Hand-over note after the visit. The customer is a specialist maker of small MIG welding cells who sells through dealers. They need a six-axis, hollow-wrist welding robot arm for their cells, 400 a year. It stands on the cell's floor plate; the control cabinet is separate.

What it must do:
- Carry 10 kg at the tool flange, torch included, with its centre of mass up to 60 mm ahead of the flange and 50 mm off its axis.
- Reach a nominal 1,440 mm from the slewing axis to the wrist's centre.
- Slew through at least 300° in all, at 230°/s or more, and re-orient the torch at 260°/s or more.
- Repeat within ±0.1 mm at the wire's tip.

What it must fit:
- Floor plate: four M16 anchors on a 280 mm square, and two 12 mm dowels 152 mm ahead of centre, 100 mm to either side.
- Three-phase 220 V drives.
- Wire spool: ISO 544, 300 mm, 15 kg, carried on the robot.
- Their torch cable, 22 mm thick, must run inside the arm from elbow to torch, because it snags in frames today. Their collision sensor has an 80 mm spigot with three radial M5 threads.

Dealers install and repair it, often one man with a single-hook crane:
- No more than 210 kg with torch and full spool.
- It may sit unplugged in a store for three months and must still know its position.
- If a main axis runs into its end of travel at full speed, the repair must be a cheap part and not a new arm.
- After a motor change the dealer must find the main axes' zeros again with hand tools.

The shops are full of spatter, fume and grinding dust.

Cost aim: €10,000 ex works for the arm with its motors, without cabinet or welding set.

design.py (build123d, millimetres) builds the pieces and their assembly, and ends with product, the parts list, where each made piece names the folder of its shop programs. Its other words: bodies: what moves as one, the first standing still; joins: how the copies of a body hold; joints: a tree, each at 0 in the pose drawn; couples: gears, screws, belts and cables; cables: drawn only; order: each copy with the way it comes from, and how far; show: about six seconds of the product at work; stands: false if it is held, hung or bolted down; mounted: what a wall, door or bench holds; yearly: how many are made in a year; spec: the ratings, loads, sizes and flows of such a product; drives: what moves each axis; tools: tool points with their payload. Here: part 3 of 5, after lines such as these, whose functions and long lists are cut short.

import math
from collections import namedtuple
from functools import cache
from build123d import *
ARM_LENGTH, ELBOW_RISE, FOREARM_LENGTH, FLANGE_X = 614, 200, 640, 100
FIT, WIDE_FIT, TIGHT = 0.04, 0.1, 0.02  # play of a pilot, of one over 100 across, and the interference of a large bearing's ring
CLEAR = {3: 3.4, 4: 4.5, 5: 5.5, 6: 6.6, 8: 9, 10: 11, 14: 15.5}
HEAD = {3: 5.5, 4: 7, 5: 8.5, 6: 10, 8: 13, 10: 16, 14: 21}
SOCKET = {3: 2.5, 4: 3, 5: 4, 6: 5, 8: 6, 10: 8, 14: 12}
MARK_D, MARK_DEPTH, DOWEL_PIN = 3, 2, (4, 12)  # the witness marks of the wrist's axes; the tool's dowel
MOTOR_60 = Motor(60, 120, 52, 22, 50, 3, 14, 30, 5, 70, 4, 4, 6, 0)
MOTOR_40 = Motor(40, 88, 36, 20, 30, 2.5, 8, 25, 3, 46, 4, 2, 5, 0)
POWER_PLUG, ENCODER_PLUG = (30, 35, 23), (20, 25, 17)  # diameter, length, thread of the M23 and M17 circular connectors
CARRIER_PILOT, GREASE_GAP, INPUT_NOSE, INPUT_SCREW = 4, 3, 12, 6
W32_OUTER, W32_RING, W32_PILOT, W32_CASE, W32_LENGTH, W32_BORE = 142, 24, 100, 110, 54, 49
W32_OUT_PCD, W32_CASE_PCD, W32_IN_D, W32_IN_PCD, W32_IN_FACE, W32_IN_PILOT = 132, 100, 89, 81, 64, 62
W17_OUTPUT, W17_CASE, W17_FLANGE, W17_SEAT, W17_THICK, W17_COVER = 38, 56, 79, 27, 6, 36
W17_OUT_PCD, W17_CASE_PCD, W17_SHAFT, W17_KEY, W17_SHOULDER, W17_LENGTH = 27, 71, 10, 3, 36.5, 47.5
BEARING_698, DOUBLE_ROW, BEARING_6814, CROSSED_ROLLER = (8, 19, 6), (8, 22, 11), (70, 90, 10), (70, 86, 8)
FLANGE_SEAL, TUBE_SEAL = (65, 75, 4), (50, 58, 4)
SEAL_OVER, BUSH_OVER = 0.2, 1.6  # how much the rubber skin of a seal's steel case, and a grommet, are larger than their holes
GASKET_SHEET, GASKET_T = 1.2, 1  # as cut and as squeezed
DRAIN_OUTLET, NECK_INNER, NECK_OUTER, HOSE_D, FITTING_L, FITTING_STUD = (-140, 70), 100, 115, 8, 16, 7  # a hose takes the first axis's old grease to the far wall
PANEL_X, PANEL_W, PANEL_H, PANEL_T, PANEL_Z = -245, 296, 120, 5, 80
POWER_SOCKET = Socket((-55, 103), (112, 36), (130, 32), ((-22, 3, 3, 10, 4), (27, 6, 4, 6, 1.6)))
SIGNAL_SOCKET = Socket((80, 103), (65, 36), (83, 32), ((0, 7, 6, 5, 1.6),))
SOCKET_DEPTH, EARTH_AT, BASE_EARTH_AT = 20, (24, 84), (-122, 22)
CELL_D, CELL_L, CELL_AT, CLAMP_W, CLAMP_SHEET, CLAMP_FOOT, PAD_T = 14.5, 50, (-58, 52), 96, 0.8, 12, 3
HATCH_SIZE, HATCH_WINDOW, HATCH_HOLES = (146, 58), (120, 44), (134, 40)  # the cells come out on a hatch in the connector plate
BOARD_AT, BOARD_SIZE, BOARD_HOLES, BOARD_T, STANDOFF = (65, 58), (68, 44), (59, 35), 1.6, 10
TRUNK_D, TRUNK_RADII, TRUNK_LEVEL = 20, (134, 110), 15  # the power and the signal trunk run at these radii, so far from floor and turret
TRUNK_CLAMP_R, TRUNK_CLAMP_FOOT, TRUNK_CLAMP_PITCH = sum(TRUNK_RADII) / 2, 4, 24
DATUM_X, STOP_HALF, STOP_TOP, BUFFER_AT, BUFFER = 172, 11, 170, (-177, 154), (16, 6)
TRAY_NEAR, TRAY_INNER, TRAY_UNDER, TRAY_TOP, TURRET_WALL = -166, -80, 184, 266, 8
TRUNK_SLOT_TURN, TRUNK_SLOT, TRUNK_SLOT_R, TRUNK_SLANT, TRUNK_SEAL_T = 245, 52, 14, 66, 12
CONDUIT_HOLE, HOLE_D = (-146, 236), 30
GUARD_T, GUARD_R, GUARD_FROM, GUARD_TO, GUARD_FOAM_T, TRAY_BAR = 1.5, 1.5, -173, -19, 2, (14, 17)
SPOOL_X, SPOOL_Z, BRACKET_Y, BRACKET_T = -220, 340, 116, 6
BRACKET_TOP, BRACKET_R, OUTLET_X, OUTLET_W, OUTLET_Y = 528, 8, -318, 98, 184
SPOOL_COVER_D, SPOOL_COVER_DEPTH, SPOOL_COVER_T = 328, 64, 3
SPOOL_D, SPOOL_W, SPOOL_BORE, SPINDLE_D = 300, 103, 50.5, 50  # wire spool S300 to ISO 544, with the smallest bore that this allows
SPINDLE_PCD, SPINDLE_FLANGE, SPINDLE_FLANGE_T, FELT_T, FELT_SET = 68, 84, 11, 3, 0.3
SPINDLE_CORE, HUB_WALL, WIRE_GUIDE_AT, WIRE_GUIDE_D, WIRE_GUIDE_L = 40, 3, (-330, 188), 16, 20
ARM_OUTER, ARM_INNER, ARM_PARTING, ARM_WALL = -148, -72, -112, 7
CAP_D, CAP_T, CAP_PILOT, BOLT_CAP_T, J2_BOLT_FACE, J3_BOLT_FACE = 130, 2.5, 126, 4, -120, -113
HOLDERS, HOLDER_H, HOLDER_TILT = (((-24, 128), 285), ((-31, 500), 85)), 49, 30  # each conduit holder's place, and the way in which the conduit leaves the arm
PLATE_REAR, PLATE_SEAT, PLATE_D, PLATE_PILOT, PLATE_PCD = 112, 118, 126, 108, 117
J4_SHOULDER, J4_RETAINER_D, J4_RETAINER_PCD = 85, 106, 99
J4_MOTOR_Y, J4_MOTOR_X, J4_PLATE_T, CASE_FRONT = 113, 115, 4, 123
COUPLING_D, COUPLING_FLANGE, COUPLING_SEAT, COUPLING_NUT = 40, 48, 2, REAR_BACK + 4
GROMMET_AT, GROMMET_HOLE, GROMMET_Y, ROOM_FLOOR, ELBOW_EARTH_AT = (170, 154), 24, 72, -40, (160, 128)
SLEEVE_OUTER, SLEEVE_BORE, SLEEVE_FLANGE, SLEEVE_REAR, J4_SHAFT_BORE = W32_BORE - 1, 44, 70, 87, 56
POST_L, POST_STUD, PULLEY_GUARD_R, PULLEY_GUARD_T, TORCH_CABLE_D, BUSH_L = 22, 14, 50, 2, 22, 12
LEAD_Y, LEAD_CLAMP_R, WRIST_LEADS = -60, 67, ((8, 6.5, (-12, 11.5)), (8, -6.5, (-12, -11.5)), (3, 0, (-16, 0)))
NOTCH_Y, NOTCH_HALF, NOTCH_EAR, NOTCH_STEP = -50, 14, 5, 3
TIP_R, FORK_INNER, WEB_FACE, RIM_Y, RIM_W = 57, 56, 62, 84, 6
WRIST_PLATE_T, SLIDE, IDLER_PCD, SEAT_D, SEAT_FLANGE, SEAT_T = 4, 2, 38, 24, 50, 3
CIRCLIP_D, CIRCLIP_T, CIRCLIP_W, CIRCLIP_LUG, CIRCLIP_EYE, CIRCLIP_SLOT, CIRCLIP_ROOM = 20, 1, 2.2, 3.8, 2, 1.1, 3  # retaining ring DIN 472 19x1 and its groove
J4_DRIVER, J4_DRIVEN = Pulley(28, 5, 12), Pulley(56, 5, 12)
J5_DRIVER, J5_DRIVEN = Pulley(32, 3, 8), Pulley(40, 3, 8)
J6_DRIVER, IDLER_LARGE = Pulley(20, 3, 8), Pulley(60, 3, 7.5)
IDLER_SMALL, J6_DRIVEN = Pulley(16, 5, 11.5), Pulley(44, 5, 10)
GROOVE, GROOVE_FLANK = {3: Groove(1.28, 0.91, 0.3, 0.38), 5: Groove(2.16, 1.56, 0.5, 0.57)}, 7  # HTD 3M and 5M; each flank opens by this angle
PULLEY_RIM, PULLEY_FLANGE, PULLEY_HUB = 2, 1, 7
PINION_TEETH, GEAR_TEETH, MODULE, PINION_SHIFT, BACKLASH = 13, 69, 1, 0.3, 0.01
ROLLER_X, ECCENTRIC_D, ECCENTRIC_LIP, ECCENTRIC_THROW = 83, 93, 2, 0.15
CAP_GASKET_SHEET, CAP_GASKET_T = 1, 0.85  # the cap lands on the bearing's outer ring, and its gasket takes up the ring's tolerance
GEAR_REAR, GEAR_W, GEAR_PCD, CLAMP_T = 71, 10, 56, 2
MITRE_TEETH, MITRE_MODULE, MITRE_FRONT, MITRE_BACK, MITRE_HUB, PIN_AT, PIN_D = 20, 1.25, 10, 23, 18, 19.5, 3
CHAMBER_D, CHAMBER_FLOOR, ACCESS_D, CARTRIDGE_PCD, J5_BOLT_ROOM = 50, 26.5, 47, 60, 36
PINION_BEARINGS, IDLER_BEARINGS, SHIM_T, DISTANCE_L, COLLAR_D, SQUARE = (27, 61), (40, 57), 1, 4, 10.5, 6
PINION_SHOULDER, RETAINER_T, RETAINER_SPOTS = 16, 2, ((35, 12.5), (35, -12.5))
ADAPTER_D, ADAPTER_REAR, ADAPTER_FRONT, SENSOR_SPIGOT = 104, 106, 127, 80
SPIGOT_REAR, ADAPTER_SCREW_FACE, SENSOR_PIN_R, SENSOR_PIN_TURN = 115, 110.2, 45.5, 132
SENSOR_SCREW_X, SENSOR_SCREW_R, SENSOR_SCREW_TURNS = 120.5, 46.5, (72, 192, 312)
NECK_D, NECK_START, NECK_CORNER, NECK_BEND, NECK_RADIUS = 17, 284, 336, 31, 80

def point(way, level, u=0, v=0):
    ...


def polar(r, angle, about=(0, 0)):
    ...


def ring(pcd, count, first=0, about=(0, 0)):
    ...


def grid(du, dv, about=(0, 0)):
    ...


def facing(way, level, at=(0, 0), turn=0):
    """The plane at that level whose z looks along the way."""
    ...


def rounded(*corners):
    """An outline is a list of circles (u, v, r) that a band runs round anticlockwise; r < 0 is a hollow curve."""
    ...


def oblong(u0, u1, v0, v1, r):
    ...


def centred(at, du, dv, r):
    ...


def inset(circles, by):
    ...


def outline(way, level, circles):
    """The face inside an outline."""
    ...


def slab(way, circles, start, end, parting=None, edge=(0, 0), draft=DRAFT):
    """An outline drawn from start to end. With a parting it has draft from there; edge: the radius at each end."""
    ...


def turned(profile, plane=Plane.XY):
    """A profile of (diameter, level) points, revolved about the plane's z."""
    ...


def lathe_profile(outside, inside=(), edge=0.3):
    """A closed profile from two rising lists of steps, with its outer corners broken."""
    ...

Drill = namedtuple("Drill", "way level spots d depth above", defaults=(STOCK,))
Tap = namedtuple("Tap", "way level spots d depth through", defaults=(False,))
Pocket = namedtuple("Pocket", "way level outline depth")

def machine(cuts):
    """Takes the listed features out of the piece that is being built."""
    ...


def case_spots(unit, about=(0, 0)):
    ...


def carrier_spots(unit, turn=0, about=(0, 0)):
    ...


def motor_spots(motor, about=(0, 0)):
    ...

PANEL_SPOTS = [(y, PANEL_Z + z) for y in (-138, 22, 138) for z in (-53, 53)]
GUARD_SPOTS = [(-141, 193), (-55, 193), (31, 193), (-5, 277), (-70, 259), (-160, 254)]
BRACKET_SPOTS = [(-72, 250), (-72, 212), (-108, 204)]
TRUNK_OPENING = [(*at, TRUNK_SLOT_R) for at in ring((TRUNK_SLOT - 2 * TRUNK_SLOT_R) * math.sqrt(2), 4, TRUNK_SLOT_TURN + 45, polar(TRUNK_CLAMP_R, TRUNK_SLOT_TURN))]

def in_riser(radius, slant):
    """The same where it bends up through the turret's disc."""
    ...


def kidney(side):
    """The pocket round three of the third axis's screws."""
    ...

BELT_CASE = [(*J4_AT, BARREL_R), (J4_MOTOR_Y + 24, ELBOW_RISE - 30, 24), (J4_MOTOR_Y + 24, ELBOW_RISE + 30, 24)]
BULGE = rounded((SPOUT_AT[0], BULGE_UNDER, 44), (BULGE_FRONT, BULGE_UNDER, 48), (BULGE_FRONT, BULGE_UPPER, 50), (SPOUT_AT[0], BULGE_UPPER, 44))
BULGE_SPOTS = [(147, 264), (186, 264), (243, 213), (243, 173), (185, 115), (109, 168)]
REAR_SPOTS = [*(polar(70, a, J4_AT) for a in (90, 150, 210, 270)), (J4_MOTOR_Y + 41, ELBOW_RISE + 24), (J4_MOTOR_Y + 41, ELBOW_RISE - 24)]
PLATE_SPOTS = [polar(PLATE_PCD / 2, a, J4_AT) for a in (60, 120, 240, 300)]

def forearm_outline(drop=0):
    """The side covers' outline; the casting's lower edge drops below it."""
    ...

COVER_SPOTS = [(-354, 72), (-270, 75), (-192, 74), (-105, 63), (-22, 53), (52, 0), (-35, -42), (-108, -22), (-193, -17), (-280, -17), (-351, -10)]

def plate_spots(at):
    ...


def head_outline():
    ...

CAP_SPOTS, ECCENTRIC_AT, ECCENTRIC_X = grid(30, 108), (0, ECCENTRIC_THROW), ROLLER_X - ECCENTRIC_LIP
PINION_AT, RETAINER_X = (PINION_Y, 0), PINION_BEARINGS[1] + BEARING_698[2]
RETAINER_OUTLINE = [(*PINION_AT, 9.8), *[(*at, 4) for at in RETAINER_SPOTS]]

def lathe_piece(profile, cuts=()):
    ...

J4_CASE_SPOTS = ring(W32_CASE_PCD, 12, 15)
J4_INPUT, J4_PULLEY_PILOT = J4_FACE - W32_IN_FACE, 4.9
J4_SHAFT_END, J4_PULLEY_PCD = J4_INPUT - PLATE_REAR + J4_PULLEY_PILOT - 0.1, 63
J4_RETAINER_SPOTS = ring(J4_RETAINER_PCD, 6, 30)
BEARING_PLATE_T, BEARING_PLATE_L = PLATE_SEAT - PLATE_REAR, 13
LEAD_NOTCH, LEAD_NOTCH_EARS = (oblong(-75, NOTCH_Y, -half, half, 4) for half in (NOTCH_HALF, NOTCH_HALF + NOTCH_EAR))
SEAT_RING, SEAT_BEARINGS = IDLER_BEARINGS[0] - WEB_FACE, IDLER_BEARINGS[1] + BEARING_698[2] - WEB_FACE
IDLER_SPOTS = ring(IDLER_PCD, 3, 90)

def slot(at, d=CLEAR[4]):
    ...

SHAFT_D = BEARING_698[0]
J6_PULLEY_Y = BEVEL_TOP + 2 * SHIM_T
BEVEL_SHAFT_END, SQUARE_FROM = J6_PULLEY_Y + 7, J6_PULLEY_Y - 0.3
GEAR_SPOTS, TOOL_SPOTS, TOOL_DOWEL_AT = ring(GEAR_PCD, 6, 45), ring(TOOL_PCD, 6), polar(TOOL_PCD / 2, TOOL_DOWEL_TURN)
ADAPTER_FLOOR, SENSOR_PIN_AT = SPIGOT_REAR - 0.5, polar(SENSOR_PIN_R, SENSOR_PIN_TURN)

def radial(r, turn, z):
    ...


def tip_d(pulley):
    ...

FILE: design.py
def groove_side(pulley, side):
    """One side of the groove that lies on x: its bottom, both ends of its flank, and where its rounding meets the tips."""
    groove, tip, lean = GROOVE[pulley.pitch], tip_d(pulley) / 2, math.radians(GROOVE_FLANK)
    root, rounding = tip - groove.depth + groove.root_r, tip - groove.tip_r
    half = math.degrees(lean + math.asin((groove.root_r + groove.tip_r - root * math.sin(lean)) / rounding))
    flank = polar(groove.root_r, GROOVE_FLANK + 90, (root, 0)), polar(groove.tip_r, GROOVE_FLANK - 90, polar(rounding, half))
    return [(x, side * y) for x, y in ((tip - groove.depth, 0), *flank, polar(tip, half))]


def grooves(pulley, start):
    """Cuts a pulley's grooves into the piece that is being built."""
    groove = GROOVE[pulley.pitch]
    with BuildSketch() as gap:
        with BuildLine():
            for side in (-1, 1):
                bottom, low, high, tip = groove_side(pulley, side)
                RadiusArc(bottom, low, side * groove.root_r)
                Line(low, high)
                RadiusArc(high, tip, -side * groove.tip_r)
                Line(tip, (tip_d(pulley) / 2 + 1, 0))
        make_face()
    with BuildSketch(Plane.XY.offset(start)) as gaps:
        with PolarLocations(0, pulley.teeth):
            add(gap.sketch)
    extrude(gaps.sketch, pulley.width, mode=Mode.SUBTRACT)


def keyway_top(bore, key):
    return bore / 2 + key * 0.47


def keyway(bore, key, start, end):
    add(slab("Z", oblong(0, keyway_top(bore, key), -key / 2, key / 2, 0.05), start - 1, end + 1), mode=Mode.SUBTRACT)


def set_screw_size(bore):
    return 4 if bore > 10 else 3


def hub_d(bore):
    return 2 * bore + 2


def plain_profile(pulley, bore, recess=0, floor=0):
    """Teeth, one flange, and a hub for the set screw or with a recess for an end screw."""
    flange = pulley.width + PULLEY_FLANGE
    end = flange + PULLEY_HUB
    inside = [(bore, 0, floor), (recess, floor, end)] if recess else [(bore, 0, end)]
    return lathe_profile([(tip_d(pulley), 0, pulley.width), (tip_d(pulley) + 2 * PULLEY_RIM, pulley.width, flange), (hub_d(bore), flange, end)], inside)


def set_screw_level(pulley):
    return pulley.width + PULLEY_FLANGE + PULLEY_HUB / 2


def plain_pulley(pulley, bore, key):
    with BuildPart() as piece:
        add(turned(plain_profile(pulley, bore)))
        grooves(pulley, 0)
        keyway(bore, key, 0, pulley.width + PULLEY_FLANGE + PULLEY_HUB)
        add(turned([(0, -1), (set_screw_size(bore), -1), (set_screw_size(bore), bore), (0, bore)], radial(bore / 2, 90, set_screw_level(pulley))), mode=Mode.SUBTRACT)
    return piece.part


def make_j4_motor_pulley():
    return plain_pulley(J4_DRIVER, MOTOR_60.shaft, MOTOR_60.key)


def make_j5_motor_pulley():
    return plain_pulley(J5_DRIVER, MOTOR_40.shaft, MOTOR_40.key)


# An end screw, sunk in the hub, draws the fifth axis's pulley against its shaft's shoulder.
J5_PULLEY_WEB, J5_PULLEY_L = W17_LENGTH + 0.5 - W17_SHOULDER, J5_DRIVEN.width + PULLEY_FLANGE + PULLEY_HUB
J5_PULLEY = plain_profile(J5_DRIVEN, W17_SHAFT, 14, J5_PULLEY_WEB)


def make_j5_pulley():
    with BuildPart() as pulley:
        add(turned(J5_PULLEY))
        grooves(J5_DRIVEN, 0)
        keyway(W17_SHAFT, W17_KEY, 0, J5_PULLEY_L)
    return pulley.part


def make_j6_motor_pulley():
    return plain_pulley(J6_DRIVER, MOTOR_40.shaft, MOTOR_40.key)


J4_TEETH_FROM = 5
J4_PULLEY_L = J4_TEETH_FROM + J4_DRIVEN.width
J4_PULLEY = lathe_profile([(75, 0, 4), (tip_d(J4_DRIVEN) + 2 * PULLEY_RIM, 4, J4_TEETH_FROM), (tip_d(J4_DRIVEN), J4_TEETH_FROM, J4_PULLEY_L)],
                          [(BEARING_6814[0] + 2 * FIT, 0, J4_PULLEY_PILOT), (J4_SHAFT_BORE, J4_PULLEY_PILOT, J4_PULLEY_L)])
J4_PULLEY_CUTS = [Drill("+Z", J4_PULLEY_L, ring(J4_PULLEY_PCD, 6), CLEAR[3], J4_PULLEY_L - J4_PULLEY_PILOT + 0.6)]


def make_j4_pulley():
    with BuildPart() as pulley:
        add(lathe_piece(J4_PULLEY, J4_PULLEY_CUTS))
        grooves(J4_DRIVEN, J4_TEETH_FROM)
    return pulley.part


# The intermediate pulley has both belts' teeth, and is pressed on a steel shaft; their z is the distance from the forearm's middle.
IDLER_LARGE_Y = 69
IDLER_FROM, IDLER_SMALL_Y = IDLER_LARGE_Y - PULLEY_FLANGE, IDLER_LARGE_Y + IDLER_LARGE.width
IDLER_END, IDLER_TO = IDLER_BEARINGS[0] + 0.3, IDLER_SMALL_Y + IDLER_SMALL.width
IDLER = lathe_profile([(tip_d(IDLER_LARGE) + 2 * PULLEY_RIM, IDLER_FROM, IDLER_LARGE_Y), (tip_d(IDLER_LARGE), IDLER_LARGE_Y, IDLER_SMALL_Y),
                       (tip_d(IDLER_SMALL), IDLER_SMALL_Y, IDLER_TO)], [(SHAFT_D, IDLER_FROM, IDLER_TO)])
IDLER_CUTS = [Drill("+Z", IDLER_SMALL_Y, IDLER_SPOTS, 8, IDLER_LARGE.width + PULLEY_FLANGE + 0.5)]  # the key reaches the seat's screws through these
IDLER_SHAFT_STEPS = [(SHAFT_D + TIGHT / 4, IDLER_END, WEB_FACE + SEAT_BEARINGS), (COLLAR_D, WEB_FACE + SEAT_BEARINGS, IDLER_FROM), (SHAFT_D + 2 * TIGHT, IDLER_FROM, IDLER_TO - 1)]
IDLER_SHAFT_CUTS = [Tap("-Z", IDLER_END, [(0, 0)], 3, 9)]


def make_idler_shaft():
    return lathe_piece(lathe_profile(IDLER_SHAFT_STEPS), IDLER_SHAFT_CUTS)


def make_idler_pulley():
    with BuildPart() as pulley:
        add(lathe_piece(IDLER, IDLER_CUTS))
        grooves(IDLER_LARGE, IDLER_LARGE_Y)
        grooves(IDLER_SMALL, IDLER_SMALL_Y)
    return pulley.part


J6_PULLEY_L, J6_PULLEY_WEB = J6_DRIVEN.width + PULLEY_FLANGE, BEVEL_SHAFT_END - J6_PULLEY_Y
J6_PULLEY = lathe_profile([(tip_d(J6_DRIVEN), 0, J6_DRIVEN.width), (tip_d(J6_DRIVEN) + 2 * PULLEY_RIM, J6_DRIVEN.width, J6_PULLEY_L)], [(0, 0, J6_PULLEY_WEB), (54, J6_PULLEY_WEB, J6_PULLEY_L)])


def make_j6_pulley():
    with BuildPart() as pulley:
        add(turned(J6_PULLEY))
        grooves(J6_DRIVEN, 0)
        with BuildSketch():
            Rectangle(SQUARE, SQUARE)
        extrude(amount=J6_PULLEY_WEB, mode=Mode.SUBTRACT)
    return pulley.part


def gap_flank(teeth, module, shift=0):
    """(radius, half angle) points up one flank of an involute tooth gap."""
    pitch, pressure = module * teeth / 2, math.radians(20)
    base, root = pitch * math.cos(pressure), pitch + (shift - 1.25) * module

    def involute(r):
        angle = math.acos(min(base / r, 1))
        return math.tan(angle) - angle

    half = ((math.pi - 4 * shift * math.tan(pressure)) * module + 2 * BACKLASH) / (4 * pitch) - involute(pitch)
    return [(r, math.degrees(half + involute(r))) for r in (root + k * 0.3 * module for k in range(9))]


def cut_teeth(teeth, shift, start, end):
    flank = gap_flank(teeth, MODULE, shift)
    left, right = [polar(r, a) for r, a in flank], [polar(r, -a) for r, a in flank]
    with BuildSketch() as gap:
        with BuildLine():
            Spline(*left)
            Spline(*right)
            Line(left[0], right[0])
            Polyline(left[-1], (flank[-1][0], 0), right[-1])
        make_face()
    with BuildSketch(Plane.XY.offset(start)) as gaps:
        with PolarLocations(0, teeth, 180 / teeth):
            add(gap.sketch)
    extrude(gaps.sketch, end - start, mode=Mode.SUBTRACT)


PINION_FROM, PINION_COLLAR = GEAR_REAR - 0.5, RETAINER_X
PINION_TO = PINION_FROM + GEAR_W

PINION_STEPS = [(SHAFT_D + TIGHT / 4, MITRE_FRONT, PINION_COLLAR), (COLLAR_D, PINION_COLLAR, PINION_FROM), (MODULE * (PINION_TEETH + 2 + 2 * PINION_SHIFT), PINION_FROM, PINION_TO)]
PINION_CUTS = [Drill("+X", SHAFT_D / 2, [(0, PIN_AT)], PIN_D, SHAFT_D + 0.5)]
FLANGE_GEAR = lathe_profile([(MODULE * (GEAR_TEETH + 2 - 2 * PINION_SHIFT), 0, GEAR_W)], [(TUBE_SEAL[0], 0, GEAR_W)])
FLANGE_GEAR_CUTS = [Tap("+Z", GEAR_W, GEAR_SPOTS, 3, GEAR_W, True)]


def make_pinion_shaft():
    with BuildPart() as pinion:
        add(lathe_piece(lathe_profile(PINION_STEPS), PINION_CUTS))
        cut_teeth(PINION_TEETH, PINION_SHIFT, PINION_FROM, PINION_TO)
    return pinion.part


def make_flange_gear():
    with BuildPart() as gear:
        add(lathe_piece(FLANGE_GEAR, FLANGE_GEAR_CUTS))
        cut_teeth(GEAR_TEETH, -PINION_SHIFT, 0, GEAR_W)
    return gear.part


# ================================================================ sheet pieces: an outline, round holes (u, v, d) and other openings
Flat = namedtuple("Flat", "thickness outline holes openings tapped", defaults=((), (), ()))


def sized(spots, d):
    return [(*at, d) for at in spots]


def flat_piece(flat):
    with BuildPart() as piece:
        extrude(outline("Z", 0, flat.outline), flat.thickness, dir=(0, 0, 1))
        for u, v, d in (*flat.holes, *flat.tapped):
            with Locations((u, v, flat.thickness)):
                Hole(d / 2)
        for opening in flat.openings:
            extrude(outline("Z", 0, opening), flat.thickness, dir=(0, 0, 1), mode=Mode.SUBTRACT)
    return piece.part


CELL_SCREWS = [(CELL_AT[0] + du, CELL_AT[1] + dv * (CELL_D / 2 + 9.25)) for du, dv in ((-30, 1), (30, 1), (0, -1))]
SOCKETS = POWER_SOCKET, SIGNAL_SOCKET
SOCKET_SPOTS = [at for socket in SOCKETS for at in grid(*socket.holes, socket.at)]
HATCH_SPOTS, HATCH_OPENING = grid(*HATCH_HOLES, CELL_AT), centred(CELL_AT, *HATCH_WINDOW, 4)
PANEL = Flat(PANEL_T, centred((0, PANEL_Z), PANEL_W, PANEL_H + 2, 5), sized(PANEL_SPOTS, CLEAR[5]) + sized(grid(*BOARD_HOLES, BOARD_AT), 4.2),
             [*[centred(socket.at, *socket.cutout, 3) for socket in SOCKETS], HATCH_OPENING], sized(SOCKET_SPOTS + HATCH_SPOTS, 4) + sized([EARTH_AT], 5))
HATCH = Flat(PANEL_T, centred(CELL_AT, *HATCH_SIZE, 5), sized(HATCH_SPOTS, CLEAR[4]), (), sized(CELL_SCREWS, 4))
HATCH_GASKET = Flat(GASKET_SHEET, HATCH.outline, HATCH.holes, [HATCH_OPENING])
J4_RETAINER = Flat(RETAINER_T, [(0, 0, J4_RETAINER_D / 2)], [(0, 0, J4_SHOULDER), *sized(J4_RETAINER_SPOTS, CLEAR[3])])
J4_PLATE = Flat(J4_PLATE_T, centred((-1, 0), 68, 88, 9), [(0, 0, MOTOR_60.spigot + 0.3)], [slot(at) for at in grid(40, 76)], sized(motor_spots(MOTOR_60), 4))
WRIST_PLATE = Flat(WRIST_PLATE_T, centred((0, 0), 74, 44, 7), [(0, 0, MOTOR_40.spigot + 0.3)], [slot(at) for at in plate_spots((0, 0))], sized(ring(MOTOR_40.pcd, 4, 45), 4))
CLAMP_RING = Flat(CLAMP_T, [(0, 0, 75 / 2)], [(0, 0, TUBE_SEAL[0] + 0.3)])
CLAMP_RING_CUTS = [Drill("+Z", CLAMP_T, GEAR_SPOTS, 3.2, CLAMP_T + 0.5)]
BOLT_CAP = Flat(BOLT_CAP_T, inset([(u, v - ARM_LENGTH, r) for u, v, r in kidney(0)], -0.35))
FELT = Flat(FELT_T, [(0, 0, SPINDLE_FLANGE / 2)], [(0, 0, SPINDLE_D + 0.4)])
RETAINER = Flat(RETAINER_T, RETAINER_OUTLINE, [(*PINION_AT, PINION_SHOULDER), *sized(RETAINER_SPOTS, CLEAR[3])])
# The guard keeps the wrist's leads off the fourth axis's pulley
GUARD_EARS = [(y, z - ELBOW_RISE, 5) for y, z in PLATE_SPOTS]
PULLEY_GUARD = Flat(PULLEY_GUARD_T, [*GUARD_EARS[:2], (0, 0, PULLEY_GUARD_R), *GUARD_EARS[2:], (0, 0, PULLEY_GUARD_R)],
                    [(0, 0, SLEEVE_OUTER + 1.5), *sized([ear[:2] for ear in GUARD_EARS], CLEAR[4])])


def gasket(circles, width, spots):
    return Flat(GASKET_SHEET, circles, sized(spots, CLEAR[4]), [inset(circles, width)])


FOREARM_GASKET = gasket(forearm_outline(), 13, COVER_SPOTS)
SIDE_GASKET = gasket(BULGE, 13, BULGE_SPOTS)
REAR_GASKET = gasket(BELT_CASE, 12, REAR_SPOTS)
PANEL_GASKET = Flat(GASKET_SHEET, PANEL.outline, sized(PANEL_SPOTS, CLEAR[5]), [centred((0, PANEL_Z), 264, 92, 6)])
TRAY_GASKET = Flat(GASKET_SHEET, rounded((GUARD_FROM, TRAY_TOP, 1), (-150, TRAY_UNDER, 6), (42, TRAY_UNDER, 3), (27, 253, 12), (-1, 293, 3), (GUARD_TO + 3, 293, 2), (GUARD_TO + 3, TRAY_TOP, 2)),
                   sized(GUARD_SPOTS, CLEAR[5]), [rounded((-150, 248, 4), (-138, 202, 4), (27, 202, 4), (16, 248, 4))])
TRAY_FOAM = Flat(GUARD_FOAM_T, rounded((GUARD_FROM, TRAY_NEAR + 1, 1), (GUARD_TO - 2, TRAY_NEAR + 1, 1), (GUARD_TO - 2, -72, 4), (-218, -72, 4), (-218, -84, 6)))
CAP_GASKET = Flat(CAP_GASKET_SHEET, head_outline(), [(0, 0, ECCENTRIC_D + 1), *sized(CAP_SPOTS, CLEAR[5])])


def make_connector_plate():
    return flat_piece(PANEL)


def make_battery_hatch():
    return flat_piece(HATCH)


def make_hatch_gasket():
    return flat_piece(HATCH_GASKET)


def make_j4_retainer():
    return flat_piece(J4_RETAINER)


def make_j4_motor_plate():
    return flat_piece(J4_PLATE)


def make_wrist_motor_plate():
    return flat_piece(WRIST_PLATE)


def make_clamp_ring():
    with BuildPart() as clamp:
        add(flat_piece(CLAMP_RING))
        machine(CLAMP_RING_CUTS)
    return clamp.part


def make_bolt_cap():
    return flat_piece(BOLT_CAP)


def make_drag_felt():
    return flat_piece(FELT)


def make_forearm_gasket():
    return flat_piece(FOREARM_GASKET)


def make_side_cover_gasket():
    return flat_piece(SIDE_GASKET)


def make_rear_cover_gasket():
    return flat_piece(REAR_GASKET)


def make_panel_gasket():
    return flat_piece(PANEL_GASKET)


def make_tray_gasket():
    return flat_piece(TRAY_GASKET)


def make_tray_foam():
    return flat_piece(TRAY_FOAM)


def make_wrist_cap_gasket():
    return flat_piece(CAP_GASKET)


def make_pinion_retainer():
    return flat_piece(RETAINER)


def make_pulley_guard():
    return flat_piece(PULLEY_GUARD)


BOARD = Flat(BOARD_T, centred((0, 0), *BOARD_SIZE, 2), sized(grid(*BOARD_HOLES), 3.2))


def make_battery_board():
    return flat_piece(BOARD)


def folded(upright, flange, holes, flange_holes, y, thickness, radius, top, span):
    """A sheet that stands in XZ from y outward, with its top folded toward +y. The flange's corners are (x, y)."""
    bend_y, bend_z = y + thickness + radius, top - thickness - radius
    with BuildPart() as piece:
        with BuildSketch(Plane.XZ.offset(-y)) as side:
            Polygon(*[c[:2] for c in upright], align=None)
            for u, v, r in (c for c in upright if c[2]):
                fillet(side.vertices().sort_by_distance((u, v, 0))[0], r)
            for u, v, d in holes:
                with Locations((u, v)):
                    Circle(d / 2, mode=Mode.SUBTRACT)
        extrude(amount=thickness, dir=(0, 1, 0))
        with BuildSketch(Plane.YZ.offset(span[0])):
            with Locations((bend_y, bend_z)):
                Circle(radius + thickness)
                Circle(radius, mode=Mode.SUBTRACT)
                Rectangle(50, 50, align=(Align.MAX, Align.MIN), mode=Mode.INTERSECT)
        extrude(amount=span[1] - span[0])
        with BuildSketch(Plane.XY.offset(top)) as lid:
            Polygon(*[c[:2] for c in flange], align=None)
            for u, v, r in (c for c in flange if c[2]):
                fillet(lid.vertices().sort_by_distance((u, v, 0))[0], r)
            for u, v, d in flange_holes:
                with Locations((u, v)):
                    Circle(d / 2, mode=Mode.SUBTRACT)
        extrude(amount=thickness, dir=(0, 0, -1))
    return piece.part


Folded = namedtuple("Folded", "upright flange holes flange_holes y thickness radius top span")
GUARD_Y = TRAY_NEAR - GASKET_T - GUARD_T
GUARD_BEND_Y = GUARD_Y + GUARD_T + GUARD_R
GUARD = Folded(
    [(GUARD_FROM, TRAY_TOP, 0), (GUARD_FROM, TRAY_TOP - 10, 0), (-150, TRAY_UNDER, 6), (42, TRAY_UNDER, 3), (27, 253, 12), (-1, 293, 3), (GUARD_TO + 3, 293, 2),
     (GUARD_TO + 3, TRAY_TOP - 3, 1), (GUARD_TO, TRAY_TOP - 3, 1), (GUARD_TO, TRAY_TOP, 0)],
    [(GUARD_FROM, GUARD_BEND_Y, 0), (GUARD_TO, GUARD_BEND_Y, 0), (GUARD_TO, -72, 4), (-218, -72, 4), (-218, -84, 6), (GUARD_FROM, GUARD_BEND_Y + 4, 0)],
    sized(GUARD_SPOTS, CLEAR[5]), [], GUARD_Y, GUARD_T, GUARD_R, TRAY_TOP + GUARD_R + GUARD_T, (GUARD_FROM, GUARD_TO))
OUTLET_FROM, OUTLET_TO = OUTLET_X - OUTLET_W / 2, OUTLET_X + OUTLET_W / 2
BRACKET_BEND_Y, BRACKET_BEND_Z = BRACKET_Y + BRACKET_T + BRACKET_R, BRACKET_TOP - BRACKET_T - BRACKET_R
BRACKET = Folded(
    [(OUTLET_FROM, BRACKET_BEND_Z, 0), (OUTLET_FROM, 424, 6), (-136, 188, 6), (-56, 188, 6), (-56, 256, 6), (OUTLET_TO, 469, 6), (OUTLET_TO, BRACKET_BEND_Z, 0)],
    [(OUTLET_FROM, BRACKET_BEND_Y, 0), (OUTLET_TO, BRACKET_BEND_Y, 0), (OUTLET_TO, OUTLET_Y + 24, 40), (OUTLET_FROM, OUTLET_Y + 24, 40)],
    sized(BRACKET_SPOTS, CLEAR[8]) + sized(ring(SPINDLE_PCD, 4, 0, (SPOOL_X, SPOOL_Z)), CLEAR[6]), [(*WIRE_GUIDE_AT, WIRE_GUIDE_D + 0.4)],
    BRACKET_Y, BRACKET_T, BRACKET_R, BRACKET_TOP, (OUTLET_FROM, OUTLET_TO))


def make_turret_cover():
    return folded(*GUARD)


def make_spool_bracket():
    return folded(*BRACKET)


CLAMP_HOLES = [(u - CELL_AT[0], v - CELL_AT[1]) for u, v in CELL_SCREWS]
CLAMP_HALF, CLAMP_HEIGHT = CELL_D / 2 + 0.75, CELL_D + PAD_T - 1


def make_battery_clamp():
    """A hat section over the two cells"""
    half, t = CLAMP_HALF, CLAMP_SHEET
    path = [(-half - t - CLAMP_FOOT, t / 2), (-half - t / 2, t / 2), (-half - t / 2, CLAMP_HEIGHT + t / 2)]
    with BuildPart() as clamp:
        with BuildSketch(Plane.YZ):
            with BuildLine():
                FilletPolyline(*path, *[(-u, v) for u, v in path[::-1]], radius=1.5 * t)
            trace(line_width=t)
        extrude(amount=CLAMP_W / 2, both=True)
        with Locations(*CLAMP_HOLES):
            Cylinder(CLEAR[4] / 2, 4 * t, mode=Mode.SUBTRACT)
    return clamp.part


# ---------------------------------------------------------------- the spool's cover: two shells off one forming tool
SHELL_BOSS_R, SHELL_BOSS_H, SHELL_CORNER, SHELL_DRAFT = 73, 2, 18, 3
# A notch in each rim makes a window. From any turn of a full or an empty spool the wire runs through it on its tangent, straight to the guide
WINDOW_TURN, WINDOW_W, WINDOW_DEPTH, WINDOW_R = 225, 52, 34, 5
WIRE_WINDOW = Pocket("+Z", SPOOL_COVER_DEPTH, rounded(*[(*at, WINDOW_R) for at in ring(WINDOW_W * math.sqrt(2), 4, WINDOW_TURN + 45, polar(SPOOL_COVER_D / 2, WINDOW_TURN))]), WINDOW_DEPTH)


def shell_form(wall, depth=SPOOL_COVER_DEPTH):
    """All that lies within the shell's outside, less a wall."""
    lean = math.tan(math.radians(SHELL_DRAFT))
    corner = SPOOL_COVER_D / 2 - (SPOOL_COVER_DEPTH - SHELL_BOSS_H) * lean
    with BuildPart() as form:
        with BuildSketch(Plane.XZ) as section:
            Polygon((0, wall), (SHELL_BOSS_R - 4 - wall / 4, wall), (SHELL_BOSS_R - wall / 4, SHELL_BOSS_H + wall), (corner - wall, SHELL_BOSS_H + wall),
                    (corner - wall + (depth - SHELL_BOSS_H - wall) * lean, depth), (0, depth), align=None)
            fillet(section.vertices().sort_by_distance((corner, SHELL_BOSS_H, 0))[0], SHELL_CORNER - wall)
        revolve(axis=Axis.Z)
    return form.part


def spool_shell(holes):
    with BuildPart() as shell:
        add(shell_form(0))
        add(shell_form(SPOOL_COVER_T, SPOOL_COVER_DEPTH + 1), mode=Mode.SUBTRACT)
        for u, v, d in holes:
            with Locations((u, v)):
                Cylinder(d / 2, 4 * SPOOL_COVER_T, mode=Mode.SUBTRACT)
        machine([WIRE_WINDOW])
    return shell.part


COVER_HOLES, LID_HOLES = sized(ring(SPINDLE_PCD, 4), CLEAR[6]), [(0, 0, CLEAR[10])]


def make_spool_cover():
    return spool_shell(COVER_HOLES)


def make_spool_lid():
    return spool_shell(LID_HOLES)


# ================================================================ bought parts
def hexagon(across, start, end):
    with BuildPart() as bar:
        with BuildSketch(Plane.XY.offset(start)):
            RegularPolygon(across / 2, 6, major_radius=False)
        extrude(amount=end - start)
    return bar.part


@cache
def make_screw(standard, m, length):
    """ISO 4762 cap screw, ISO 7380 button head or ISO 4026 set screw; the shank points to -z."""
    tip, dome = min(0.12 * m, 0.6), min(1.9 * m, 10.5)
    shank = [(0, -length), (m - 2 * tip, -length), (m, tip - length), (m, 0)]
    head, key, top, deep = {
        "ISO4762": ([(HEAD[m], 0), (HEAD[m], 0.9 * m), (HEAD[m] - 0.2 * m, m)], SOCKET[m], m, 0.55 * m),
        "ISO7380": ([(dome, 0), (dome, 0.08 * m), (0.9 * dome, 0.22 * m), (0.45 * dome, 0.55 * m)], {3: 2, 4: 2.5, 5: 3, 6: 4}.get(m), 0.55 * m, 0.35 * m),
        "ISO4026": ([], m / 2, 0, 0.55 * m),
    }[standard]
    with BuildPart() as screw:
        add(turned([*shank, *head, (0, top)]))
        add(hexagon(key, top - deep, top + 1), mode=Mode.SUBTRACT)
    return screw.part


@cache
def make_ring(bore, outer, width):
    return turned([(bore, 0), (outer, 0), (outer, width), (bore, width)])


def race(size):
    return size[0] + (size[1] - size[0]) * 0.325


def raceway(size, play):
    """The groove by which the balls or rollers hold the two rings together."""
    return [(race(size) + play, 0.3 * size[2] + play), (race(size) - 0.1 * (size[1] - size[0]) + play, 0.5 * size[2]), (race(size) + play, 0.7 * size[2] - play)]


@cache
def make_inner_ring(size):
    bore, _, width = size
    return turned([(bore, 0.2), (bore + 0.4, 0), (race(size), 0), *raceway(size, 0), (race(size), width), (bore + 0.4, width), (bore, width - 0.2)])


@cache
def make_outer_ring(size):
    """With the balls or rollers, their cage and the shields."""
    bore, outer, width = size
    land = outer - (outer - bore) * 0.3
    return turned([(race(size) + 0.05, 0.3), (land, 0.3), (land, 0), (outer - 0.4, 0), (outer, 0.2), (outer, width - 0.2), (outer - 0.4, width), (land, width), (land, width - 0.3),
                   (race(size) + 0.05, width - 0.3), *raceway(size, 0.05)[::-1]])


@cache
def make_lip_seal(size):
    """Its open side, at z = 0, faces the grease."""
    bore, outer, width = size
    wall = (outer - bore) * 0.3
    return turned([(outer + SEAL_OVER, 0), (outer + SEAL_OVER, width), (bore + 1, width), (bore + 1, 0.6 * width), (bore - 0.4, 0.3 * width), (bore + wall, 0.1 * width),
                   (bore + wall, 0.7 * width), (outer - wall, 0.7 * width), (outer - wall, 0)])


@cache
def make_o_ring(bore, cord):
    with BuildPart() as o_ring:
        Torus((bore + cord) / 2, cord / 2)
    return o_ring.part


def socket_planes(motor):
    """Where the power plug and the encoder plug seat, or where the flying lead leaves."""
    return [radial(motor.frame / 2 + motor.socket, 0, 22 - motor.body), radial(motor.cap_d / 2 + (10 if motor.socket else 2), 0, -motor.body - motor.cap / 2)]


@cache
def make_servo_motor(motor):
    """Stator, brake and encoder; the flange's face is at z = 0."""
    half, cut = motor.frame / 2, motor.frame / 2 - motor.frame * 0.14
    corners = [(a * u, b * v) for a, b in ((1, 1), (-1, 1), (-1, -1), (1, -1)) for u, v in (((half, cut), (cut, half)) if a * b > 0 else ((cut, half), (half, cut)))]
    with BuildPart() as case:
        with BuildSketch():
            Polygon(*corners, align=None)
            Rectangle(motor.frame, motor.frame, mode=Mode.ADD if motor.frame < 130 else Mode.INTERSECT)
            Circle(motor.pcd / 2 + HEAD[motor.screw] / 2 + 1, mode=Mode.INTERSECT)
        extrude(amount=-motor.flange)
        with BuildSketch(Plane.XY.offset(-motor.flange)):
            Polygon(*corners, align=None)
            with Locations(*ring(motor.pcd + 4, 4, 45), *ring(motor.pcd, 4, 45)):
                Circle(HEAD[motor.screw] / 2 + 1, mode=Mode.SUBTRACT)
        extrude(amount=motor.flange - motor.body)
        add(turned(lathe_profile([(motor.cap_d, -motor.body - motor.cap, 1 - motor.body)], edge=1)))
        add(turned(lathe_profile([(motor.spigot - FIT, -1, motor.spigot_h)])))
        power, encoder = socket_planes(motor)
        if motor.socket:
            for plane, (d, _, thread), height in ((power, POWER_PLUG, motor.socket), (encoder, ENCODER_PLUG, 10)):
                add(turned(lathe_profile([(d, -height - 3, 0), (thread, 0, 8)], edge=0), plane))
        else:
            add(turned(lathe_profile([(10, -8, 0)]), encoder))
        with Locations(*motor_spots(motor)):
            Cylinder(CLEAR[motor.screw] / 2, 2 * motor.flange, mode=Mode.SUBTRACT)
        add(rotor_form(motor, 0.06), mode=Mode.SUBTRACT)
    return case.part


def rotor_form(motor, play):
    shaft, drum, gap = motor.shaft, round(motor.frame * 0.42), 10 * play
    return turned(lathe_profile([(shaft + 3 + play, 6 - motor.body - gap, -0.7 * motor.body - play), (drum + gap, -0.7 * motor.body - play, -motor.flange - 4 + play),
                                 (shaft + 3 + play, -motor.flange - 4 + play, motor.spigot_h + gap)], edge=0))


def shaft_key(d, key, start, end):
    return slab("X", [(0, start + key / 2, key / 2 - 0.01), (0, end - key / 2, key / 2 - 0.01)], 0, d / 2 + key * 0.4)


@cache
def make_motor_shaft(motor):
    with BuildPart() as rotor:
        add(rotor_form(motor, 0))
        add(turned(lathe_profile([(motor.shaft - 0.02, 0, motor.shaft_l)])))
        add(shaft_key(motor.shaft, motor.key, motor.spigot_h + 4, motor.shaft_l - 2))
        if motor.socket:
            with Locations((0, 0, motor.shaft_l)):
                Hole(INPUT_SCREW / 2, 16)
    return rotor.part


@cache
def make_plug(size, angled):
    d, length, thread = size
    with BuildPart() as plug:
        add(turned(lathe_profile([(d + 6 * angled, 0, 10), (d - 1, 10, length)], [(thread, 0, 9), (0, 9, length)], 1)))
        if angled:
            add(turned(lathe_profile([(16, 0, d / 2 + 4)], edge=1), facing("+X", 0, (0, length - 12))))
    return plug.part


def o_ring_level(unit):
    return unit.nose + unit.flange + 7


@cache
def make_cycloid_case(unit):
    """The pin ring and the outer races, with the lip seal on the carrier."""
    seat, groove, pilot = unit.nose + unit.flange, o_ring_level(unit), unit.pilot - FIT
    with BuildPart() as case:
        add(turned(lathe_profile([(pilot - 1, 9, unit.nose), (unit.outer, unit.nose, seat), (pilot, seat, groove - 2), (pilot - 4.6, groove - 2, groove + 2), (pilot, groove + 2, unit.length - 3)],
                                 [(unit.carrier + 0.06, 9, unit.nose), (unit.carrier + 6.1, unit.nose, seat), (unit.carrier + 0.06, seat, unit.length - 3)])))
        with Locations(Pos(0, 0, seat)), Locations(*case_spots(unit)):
            Hole(CLEAR[unit.screw] / 2, unit.flange)
    return case.part


FACE_RING = (38, 2)


def input_hub_start(unit):
    return unit.nose + unit.flange + unit.reach - unit.motor.shaft_l - 6


@cache
def make_cycloid_carrier(unit):
    """The output, with the cranks, their spur gears and the cycloid discs inside."""
    seat, step = unit.nose + unit.flange, input_hub_start(unit) - 1
    with BuildPart() as carrier:
        add(turned(lathe_profile([(unit.carrier - FIT, 0, unit.nose + 0.05), (unit.carrier + 6, unit.nose + 0.05, seat - 0.05), (unit.carrier - FIT, seat - 0.05, unit.length)],
                                 [(30, 0, INPUT_NOSE), (unit.gear + 0.2, INPUT_NOSE, step), (unit.hub + 2, step, unit.length)])))
        add(make_ring(FACE_RING[0] - 0.6, FACE_RING[0] + 2.4 * FACE_RING[1], 0.75 * FACE_RING[1]), mode=Mode.SUBTRACT)
        with Locations(*carrier_spots(unit)):
            Cylinder(unit.out_screw / 2, 2 * (unit.out_screw + 10), mode=Mode.SUBTRACT)
    return carrier.part


@cache
def make_input_gear(unit):
    start, motor = input_hub_start(unit), unit.motor
    end = start + 6 + motor.shaft_l - motor.spigot_h - 1
    with BuildPart() as gear:
        add(turned(lathe_profile([(unit.gear, INPUT_NOSE, start), (unit.hub, start, end)], [(CLEAR[INPUT_SCREW], INPUT_NOSE, start + 6), (motor.shaft, start + 6, end)])))
        keyway(motor.shaft, motor.key, start + 7, end)
    return gear.part


def make_j4_reducer_output():
    """The crossed-roller bearing's outer ring, with the flexspline."""
    with BuildPart() as output:
        add(turned(lathe_profile([(W32_PILOT - FIT, -3, 0), (W32_OUTER, 0, W32_RING)], [(W32_BORE, -3, 0), (66.06, 0, 4), (W32_CASE + 0.06, 4, 8), (W32_CASE + 8.1, 8, 20), (W32_CASE + 0.06, 20, W32_RING)])))
        with Locations(Pos(0, 0, W32_RING)), Locations(*ring(W32_OUT_PCD, 12, 15)):
            Hole(CLEAR[5] / 2)
    return output.part


def make_j4_reducer_case():
    """The bearing's inner ring, with the circular spline."""
    with BuildPart() as case:
        add(turned(lathe_profile([(W32_CASE - FIT, 4.5, 8.05), (W32_CASE + 8, 8.05, 19.95), (W32_CASE - FIT, 19.95, W32_LENGTH)], [(80.1, 4.5, 44), (66.06, 44, W32_LENGTH)])))
        with Locations(Pos(0, 0, W32_LENGTH)), Locations(*J4_CASE_SPOTS):
            Hole(4 / 2, 12)
    return case.part


def make_j4_wave_generator():
    with BuildPart() as wave:
        add(turned(lathe_profile([(66, 0.5, 28), (80, 28, 43.9), (66, 43.9, W32_LENGTH + 1), (W32_IN_D, W32_LENGTH + 1, W32_IN_FACE)],
                                 [(W32_BORE, 0.5, W32_IN_FACE - 2), (W32_IN_PILOT, W32_IN_FACE - 2, W32_IN_FACE)])))
        with Locations(Pos(0, 0, W32_IN_FACE)), Locations(*ring(W32_IN_PCD, 6)):
            Hole(4 / 2, W32_IN_FACE - W32_LENGTH - 1)
    return wave.part


def make_j5_reducer_output():
    with BuildPart() as output:
        add(turned(lathe_profile([(W17_OUTPUT - FIT, 0, 5), (46, 5, 12), (42.5, 12, 26)], [(0, 0, 13), (41.1, 13, 26)])))
        with Locations(*ring(W17_OUT_PCD, 6, 30)):
            Cylinder(5 / 2, 2 * 10, mode=Mode.SUBTRACT)
    return output.part


def make_j5_reducer_case():
    with BuildPart() as case:
        add(turned(lathe_profile([(W17_CASE - FIT, 2.5, W17_SEAT), (W17_FLANGE, W17_SEAT, W17_SEAT + W17_THICK), (50, W17_SEAT + W17_THICK, W17_COVER)],
                                 [(W17_OUTPUT + 0.06, 2.5, 4.95), (46.06, 4.95, 12.05), (42.6, 12.05, 26.5), (12.06, 26.5, W17_COVER)])))
        with Locations(Pos(0, 0, W17_SEAT + W17_THICK)), Locations(*ring(W17_CASE_PCD, 8, 22.5)):
            Hole(CLEAR[4] / 2, W17_THICK)
    return case.part


def make_j5_wave_generator():
    with BuildPart() as wave:
        add(turned(lathe_profile([(41, 18, 26.4), (12, 26.4, W17_SHOULDER), (W17_SHAFT - 0.02, W17_SHOULDER, W17_LENGTH)])))
        add(shaft_key(W17_SHAFT, W17_KEY, W17_SHOULDER + 1.5, W17_LENGTH - 1.5))
        with Locations((0, 0, W17_LENGTH)):
            Hole(4 / 2, W17_LENGTH - W17_SHOULDER)
    return wave.part


@cache
def make_mitre_gear():
    """One of a matched pair of ground mitre gears; its cone's apex is the origin."""
    cone = MITRE_MODULE * MITRE_TEETH / 2 * math.sqrt(2)
    flank = gap_flank(MITRE_TEETH * math.sqrt(2), MITRE_MODULE)

    def on_cone(height, across, scale):
        return Vector((cone + height) * math.sqrt(0.5), across, (cone - height) * math.sqrt(0.5)) * scale

    def gap(scale):
        side = [polar(r, a) for r, a in flank]
        return Face(Wire.make_polygon([on_cone(u - cone, s * v, scale) for s, points in ((1, side), (-1, side[::-1])) for u, v in points]))

    toe, deep = 0.72, -1.6 * MITRE_MODULE
    rim = [on_cone(h, 0, s) for h, s in ((deep, toe), (MITRE_MODULE, toe), (MITRE_MODULE, 1), (deep, 1))]
    with BuildPart() as tooth_gap:
        loft([gap(toe - 0.1), gap(1.1)], ruled=True)
    with BuildPart() as gear:
        add(turned([(SHAFT_D + 0.02, rim[0].Z), *[(2 * p.X, p.Z) for p in rim], (MITRE_HUB, rim[-1].Z), (MITRE_HUB, MITRE_BACK), (SHAFT_D + 0.02, MITRE_BACK)]))
        with PolarLocations(0, MITRE_TEETH, 90 / MITRE_TEETH):
            add(tooth_gap.part, mode=Mode.SUBTRACT)
        with Locations(radial(0, 0, PIN_AT)):
            Cylinder(PIN_D / 2, 2 * MITRE_HUB, mode=Mode.SUBTRACT)
    return gear.part


def make_belt(first, first_at, second, second_at, width):
    """The belt's back, on the pulleys' tips."""
    path = [(*first_at, tip_d(first) / 2), (*second_at, tip_d(second) / 2)]
    with BuildPart() as belt:
        add(slab("Z", inset(path, -0.4 * first.pitch), 0, width))
        add(slab("Z", inset(path, -0.02), 0, width), mode=Mode.SUBTRACT)
    return belt.part


def make_retaining_ring():
    """As it sits in its groove."""
    with BuildPart() as clip:
        with BuildSketch():
            Circle(CIRCLIP_D / 2)
            with Locations((CIRCLIP_W / 4, 0)):
                Circle(CIRCLIP_D / 2 - 0.75 * CIRCLIP_W, mode=Mode.SUBTRACT)
            Rectangle(CIRCLIP_D, 2 * CIRCLIP_LUG + CIRCLIP_EYE, align=(Align.MIN, Align.CENTER), mode=Mode.SUBTRACT)
            with PolarLocations(CIRCLIP_D / 2 - CIRCLIP_LUG + CIRCLIP_EYE, 2, -30, 120):
                Circle(CIRCLIP_EYE)
                Circle(CIRCLIP_EYE / 2, mode=Mode.SUBTRACT)
            Circle(CIRCLIP_D / 2, mode=Mode.INTERSECT)
        extrude(amount=CIRCLIP_T)
    return clip.part


def make_spring_pin():
    """As its hole squeezes it; it is 0.4 thicker when free."""
    with BuildPart() as pin:
        add(turned(lathe_profile([(PIN_D, 0, MITRE_HUB)], [(PIN_D - 1.2, 0, MITRE_HUB)], 0.2)))
        Box(PIN_D, 0.2, 2 * MITRE_HUB, align=(Align.MIN, Align.CENTER, Align.CENTER), mode=Mode.SUBTRACT)
    return pin.part


def make_encoder_cell():
    return turned(lathe_profile([(CELL_D, 0, CELL_L)]))


# Washers and bushes: bore, outside, thickness.
END_WASHER, EARTH_WASHER, SPRING_WASHER, COPPER_WASHER = (3.2, 9, 0.8), (5.3, 10, 1), (4.1, 7.6, 0.9), (6.2, 10, 1)
PULLEY_WASHER, ADAPTER_WASHER = (4.3, 12, 1), (4.3, 9, 0.8)
CONDUIT_D, LUG_T, LUG_L = 26, 0.8, 16
CONDUIT_BUSH = (CONDUIT_D, HOLE_D + BUSH_OVER, 28)
DRAG_SPRING = (54, 66, 3.6)  # the wave spring's room as fitted


def make_cell_pad():
    return slab("Z", centred((0, 0), CLAMP_W - 4, 12, 0.5), 0, PAD_T)


def make_sealing_cap():
    return turned(lathe_profile([(ACCESS_D + SEAL_OVER, 0, 4)], [(0, 0, 1.5), (ACCESS_D - 4, 1.5, 4)]))


def make_buffer():
    return turned(lathe_profile([(5, -8, 0), (BUFFER[0], 0, BUFFER[1])], edge=0.5))


def make_hose_fitting():
    with BuildPart() as fitting:
        add([turned(lathe_profile([(8, -FITTING_STUD, 1), (12.5, 1, FITTING_L)], edge=0.5)), hexagon(13, 0, 6)])
        with Locations((0, 0, FITTING_L)):
            Hole(5 / 2)
    return fitting.part


def make_wire_guide():
    """An insulating bush: the wire enters by a ceramic trumpet from -z, and the conduit plugs into its head."""
    with BuildPart() as guide:
        with BuildSketch(Plane.XZ):
            with BuildLine():
                body = Polyline((1.5, -8), (1.5, -5), (5, -5), (5, 2), (11, 2), (11, 0), (WIRE_GUIDE_D / 2, 0), (WIRE_GUIDE_D / 2, -WIRE_GUIDE_L), (5.5, -WIRE_GUIDE_L))
                TangentArc(body @ 0, body @ 1, tangent=(0, -1))
            make_face()
        revolve(axis=Axis.Z)
    return guide.part


def make_grommet(at, leads):
    """It closes a wall and grips the leads that pass; their places are measured from the same origin as its own."""
    with BuildPart() as grommet:
        add(turned(lathe_profile([(GROMMET_HOLE + BUSH_OVER, -10, 0), (GROMMET_HOLE + 6, 0, 3)], edge=0.5)))
        for d, u, v in leads:
            with Locations((u - at[0], v - at[1], 3)):
                Hole(d / 2)
    return grommet.part


def make_sleeve_bush():
    """It keeps fume out of the fourth axis; the torch cable twists in its lips."""
    with BuildPart() as bush:
        add(turned(lathe_profile([(SLEEVE_BORE + BUSH_OVER, 0, BUSH_L)], [(TORCH_CABLE_D, 0, BUSH_L)], 1)))
        for d, _, at in WRIST_LEADS:
            with Locations((*at, BUSH_L)):
                Hole(d / 2)
    return bush.part


def make_guard_post():
    with BuildPart() as post:
        add([hexagon(7, 0, POST_L), turned(lathe_profile([(4, -POST_STUD, 1)]))])
        with Locations((0, 0, POST_L)):
            Hole(4 / 2, 10)
    return post.part


def make_conduit_holder():
    """A ring that grips the conduit, on a swivel foot; the conduit leaves along its x, tilted toward z. Drawn as one piece"""
    grip = Plane((0, 0, HOLDER_H), x_dir=(0, 1, 0), z_dir=point("Y", 0, *polar(1, HOLDER_TILT)))
    with BuildPart() as holder:
        add(turned(lathe_profile([(8, -ARM_WALL, 0), (14, 0, HOLDER_H)], edge=0.5)))
        add(hexagon(17, 0, 8))
        add(turned(lathe_profile([(CONDUIT_D + 8, -12, 12)], edge=1), grip))
        add(turned(lathe_profile([(CONDUIT_D, -24, 24)]), grip), mode=Mode.SUBTRACT)
    return holder.part


def make_tool_dowel():
    return turned(lathe_profile([(DOWEL_PIN[0], 0, DOWEL_PIN[1])], edge=0.4))


def make_heavy_duty_socket(socket):
    """Bulkhead housing with its gasket and inserts; the plug's hood comes from +z."""
    length = socket.cutout[0]
    with BuildPart() as housing:
        add(slab("Z", centred((0, 0), socket.holes[0] + 10, 43, 4), 0, 4))
        add(slab("Z", centred((0, 0), length + 6, 40, 5), 4, 28))
        add(slab("Z", centred((0, 0), length - 2, 34, 3), 18, 28), mode=Mode.SUBTRACT)
        add(slab("Z", centred((0, 0), length - 8, 32, 3), -SOCKET_DEPTH, 0))
        for along, columns, rows, pitch, d in socket.contacts:
            with Locations(Pos(along, 0, 18)), GridLocations(pitch, pitch, columns, rows):
                Hole(d / 2, 6)
        with Locations(Pos(0, 0, 4)), Locations(*grid(*socket.holes)):
            Hole(CLEAR[4] / 2, 4)
    return housing.part

def make_connector_block(size, spots):
    """A frame of keyed plug-in modules."""
    with BuildPart() as block:
        add(slab("Z", centred((0, 0), size[0], size[1], 3), 0, 5))
        add(slab("Z", centred((0, 0), *[s - 24 * (s == max(size[:2])) for s in size[:2]], 3), 5, size[2], edge=(0, 2)))
        for at in spots:
            with Locations((*at, 5)):
                Hole(CLEAR[4] / 2, 5)
    return block.part


def make_torch_coupling():
    return turned(lathe_profile([(COUPLING_FLANGE, 0, COUPLING_SEAT), (COUPLING_D, COUPLING_SEAT, 13)], [(30, 0, 5), (6, 5, 13)], 0.5))


def make_lock_nut(bore, across):
    with BuildPart() as nut:
        with BuildSketch():
            RegularPolygon(across / 2, 6, major_radius=False)
            Circle(bore / 2, mode=Mode.SUBTRACT)
        extrude(amount=5)
    return nut.part


def make_earth_lug():
    with BuildPart() as lug:
        add(slab("Z", [(0, 0, 4.75), (-9, 0, 2.5)], 0, LUG_T))
        add(slab("X", [(0, 2.75, 2.75)], -LUG_L, -8))
        Hole(EARTH_WASHER[0] / 2, 2)
    return lug.part


def make_trunk_clamp():
    """It grips both trunks; its x points away from the first axis."""
    half = TRUNK_RADII[0] - TRUNK_CLAMP_R + TRUNK_D / 2 + 2.5
    with BuildPart() as clamp:
        add(slab("Y", oblong(-half, half, 0, 2 * TRUNK_LEVEL, 1), -6, 6))
        add(slab("Z", centred((0, 0), 20, TRUNK_CLAMP_PITCH + 12, 4), 0, TRUNK_CLAMP_FOOT))
        for radius in TRUNK_RADII:
            add(slab("Y", [(radius - TRUNK_CLAMP_R, TRUNK_LEVEL, TRUNK_D / 2)], -7, 7), mode=Mode.SUBTRACT)
        with Locations(*ring(TRUNK_CLAMP_PITCH, 2, 90)):
            Hole(CLEAR[5] / 2, TRUNK_CLAMP_FOOT)
    return clamp.part


def make_trunk_seal():
    top = TRAY_UNDER + TURRET_WALL
    with BuildPart() as seal:
        add(slab("Z", inset(TRUNK_OPENING, -BUSH_OVER / 2), top - TRUNK_SEAL_T, top))
        with Locations(*[Plane(at, z_dir=way) for at, way in (in_riser(radius, TRUNK_SLANT) for radius in TRUNK_RADII)]):
            Cylinder(TRUNK_D / 2, 3 * TRUNK_SEAL_T, mode=Mode.SUBTRACT)
    return seal.part


def make_lead_clamp():
    """It grips the wrist's three leads before they twist; its ears are squeezed between the bearing plate's step and the housing."""
    top = BEARING_PLATE_T + 0.6
    with BuildPart() as clamp:
        add(slab("Z", LEAD_NOTCH_EARS, NOTCH_STEP, top))
        Cylinder(PLATE_D / 2, 2 * top, mode=Mode.INTERSECT)
        add(slab("Z", LEAD_NOTCH, 0, top))
        Cylinder(LEAD_CLAMP_R, 2 * top, mode=Mode.INTERSECT)
        for d, z, _ in WRIST_LEADS:
            with Locations((LEAD_Y, z, top)):
                Hole(d / 2, top)
    return clamp.part


def make_wire_spool():
    return turned(lathe_profile([(SPOOL_D, 0, 4), (SPOOL_D - 16, 4, SPOOL_W - 4), (SPOOL_D, SPOOL_W - 4, SPOOL_W)], [(SPOOL_BORE, 0, SPOOL_W)], 1))


def make_star_knob():
    with BuildPart() as knob:
        add(turned(lathe_profile([(10, -20, 0), (26, 0, 10), (50, 10, 24)], edge=1)))
        with Locations(Pos(0, 0, 17)), PolarLocations(29, 6):
            Cylinder(9, 14, mode=Mode.SUBTRACT)
    return knob.part


# The collision sensor and the torch, along the sixth axis; their z is the distance from the fifth.
SENSOR_RING, SENSOR_NOSE, SENSOR_FRONT, SENSOR_BORE = 158, 173, 223, 30
SENSOR_THREAD, NOSE_D, SHANK_REAR, SHANK_KEY, SHANK_SCREW = 12, 62, 205, 6, (270, 212)  # the torch's shank is keyed, and locked by a set screw
SENSOR_TAPS = [radial(SENSOR_SPIGOT / 2, turn, SENSOR_SCREW_X) for turn in SENSOR_SCREW_TURNS]
SHANK_TAP = radial(NOSE_D / 2, *SHANK_SCREW)


def make_sensor_body():
    with BuildPart() as body:
        add(turned(lathe_profile([(SENSOR_SPIGOT - FIT, SPIGOT_REAR, ADAPTER_FRONT), (101, ADAPTER_FRONT, SENSOR_RING)], [(70, SPIGOT_REAR, SPIGOT_REAR + 2.5), (38, SPIGOT_REAR + 2.5, SENSOR_RING)], 0.5)))
        add(turned(lathe_profile([(DOWEL_PIN[0] - FIT / 2, -8, 1)], edge=0.4), facing("+Z", ADAPTER_FRONT, SENSOR_PIN_AT)))
        with Locations(*[radial(52, turn, ADAPTER_FRONT + 10) for turn in SENSOR_SCREW_TURNS]):
            Box(24, 11, 8, mode=Mode.SUBTRACT)
        with Locations(*SENSOR_TAPS):
            Hole(5 / 2, SENSOR_THREAD)
    return body.part


def make_sensor_ring():
    with BuildPart() as collar:
        add(turned(lathe_profile([(104, SENSOR_RING, SENSOR_NOSE)], [(38, SENSOR_RING, SENSOR_NOSE)], 1.5)))
        with Locations(radial(52, 194, 166)):
            Hole(3, 6)
    return collar.part


def make_sensor_boot():
    with BuildPart() as nose:
        add(turned([(SENSOR_BORE, SENSOR_NOSE), (98, SENSOR_NOSE), (98, 186), (94, 191), (66, 202), (NOSE_D, 205), (NOSE_D, 218), (58, 221), (46, SENSOR_FRONT), (SENSOR_BORE, SENSOR_FRONT)]))
        keyway(SENSOR_BORE, SHANK_KEY, SHANK_REAR, SENSOR_FRONT)
        with Locations(SHANK_TAP):
            Hole(5 / 2, NOSE_D / 2)
    return nose.part


def make_torch_holder():
    with BuildPart() as holder:
        add(turned([(8, SHANK_REAR), (SENSOR_BORE - 1, SHANK_REAR), (SENSOR_BORE - FIT, SHANK_REAR + 0.5), (SENSOR_BORE - FIT, SENSOR_FRONT), (44, SENSOR_FRONT), (46, 240), (45, 252),
                    (34, NECK_START - 2), (32, NECK_START), (8, NECK_START)]))
        add(shaft_key(SENSOR_BORE, SHANK_KEY, SHANK_REAR + 2, SENSOR_FRONT - 2))
        with Locations((0, 0, NECK_START)):
            Hole(8 / 2)
        with Locations(radial(23, 171, 232)):
            Hole(2.5, 6)
    return holder.part


NECK_TIP = Plane((0, 0, NECK_CORNER), x_dir=(1, 0, 0), z_dir=(0, *polar(1, 90 + NECK_BEND)))
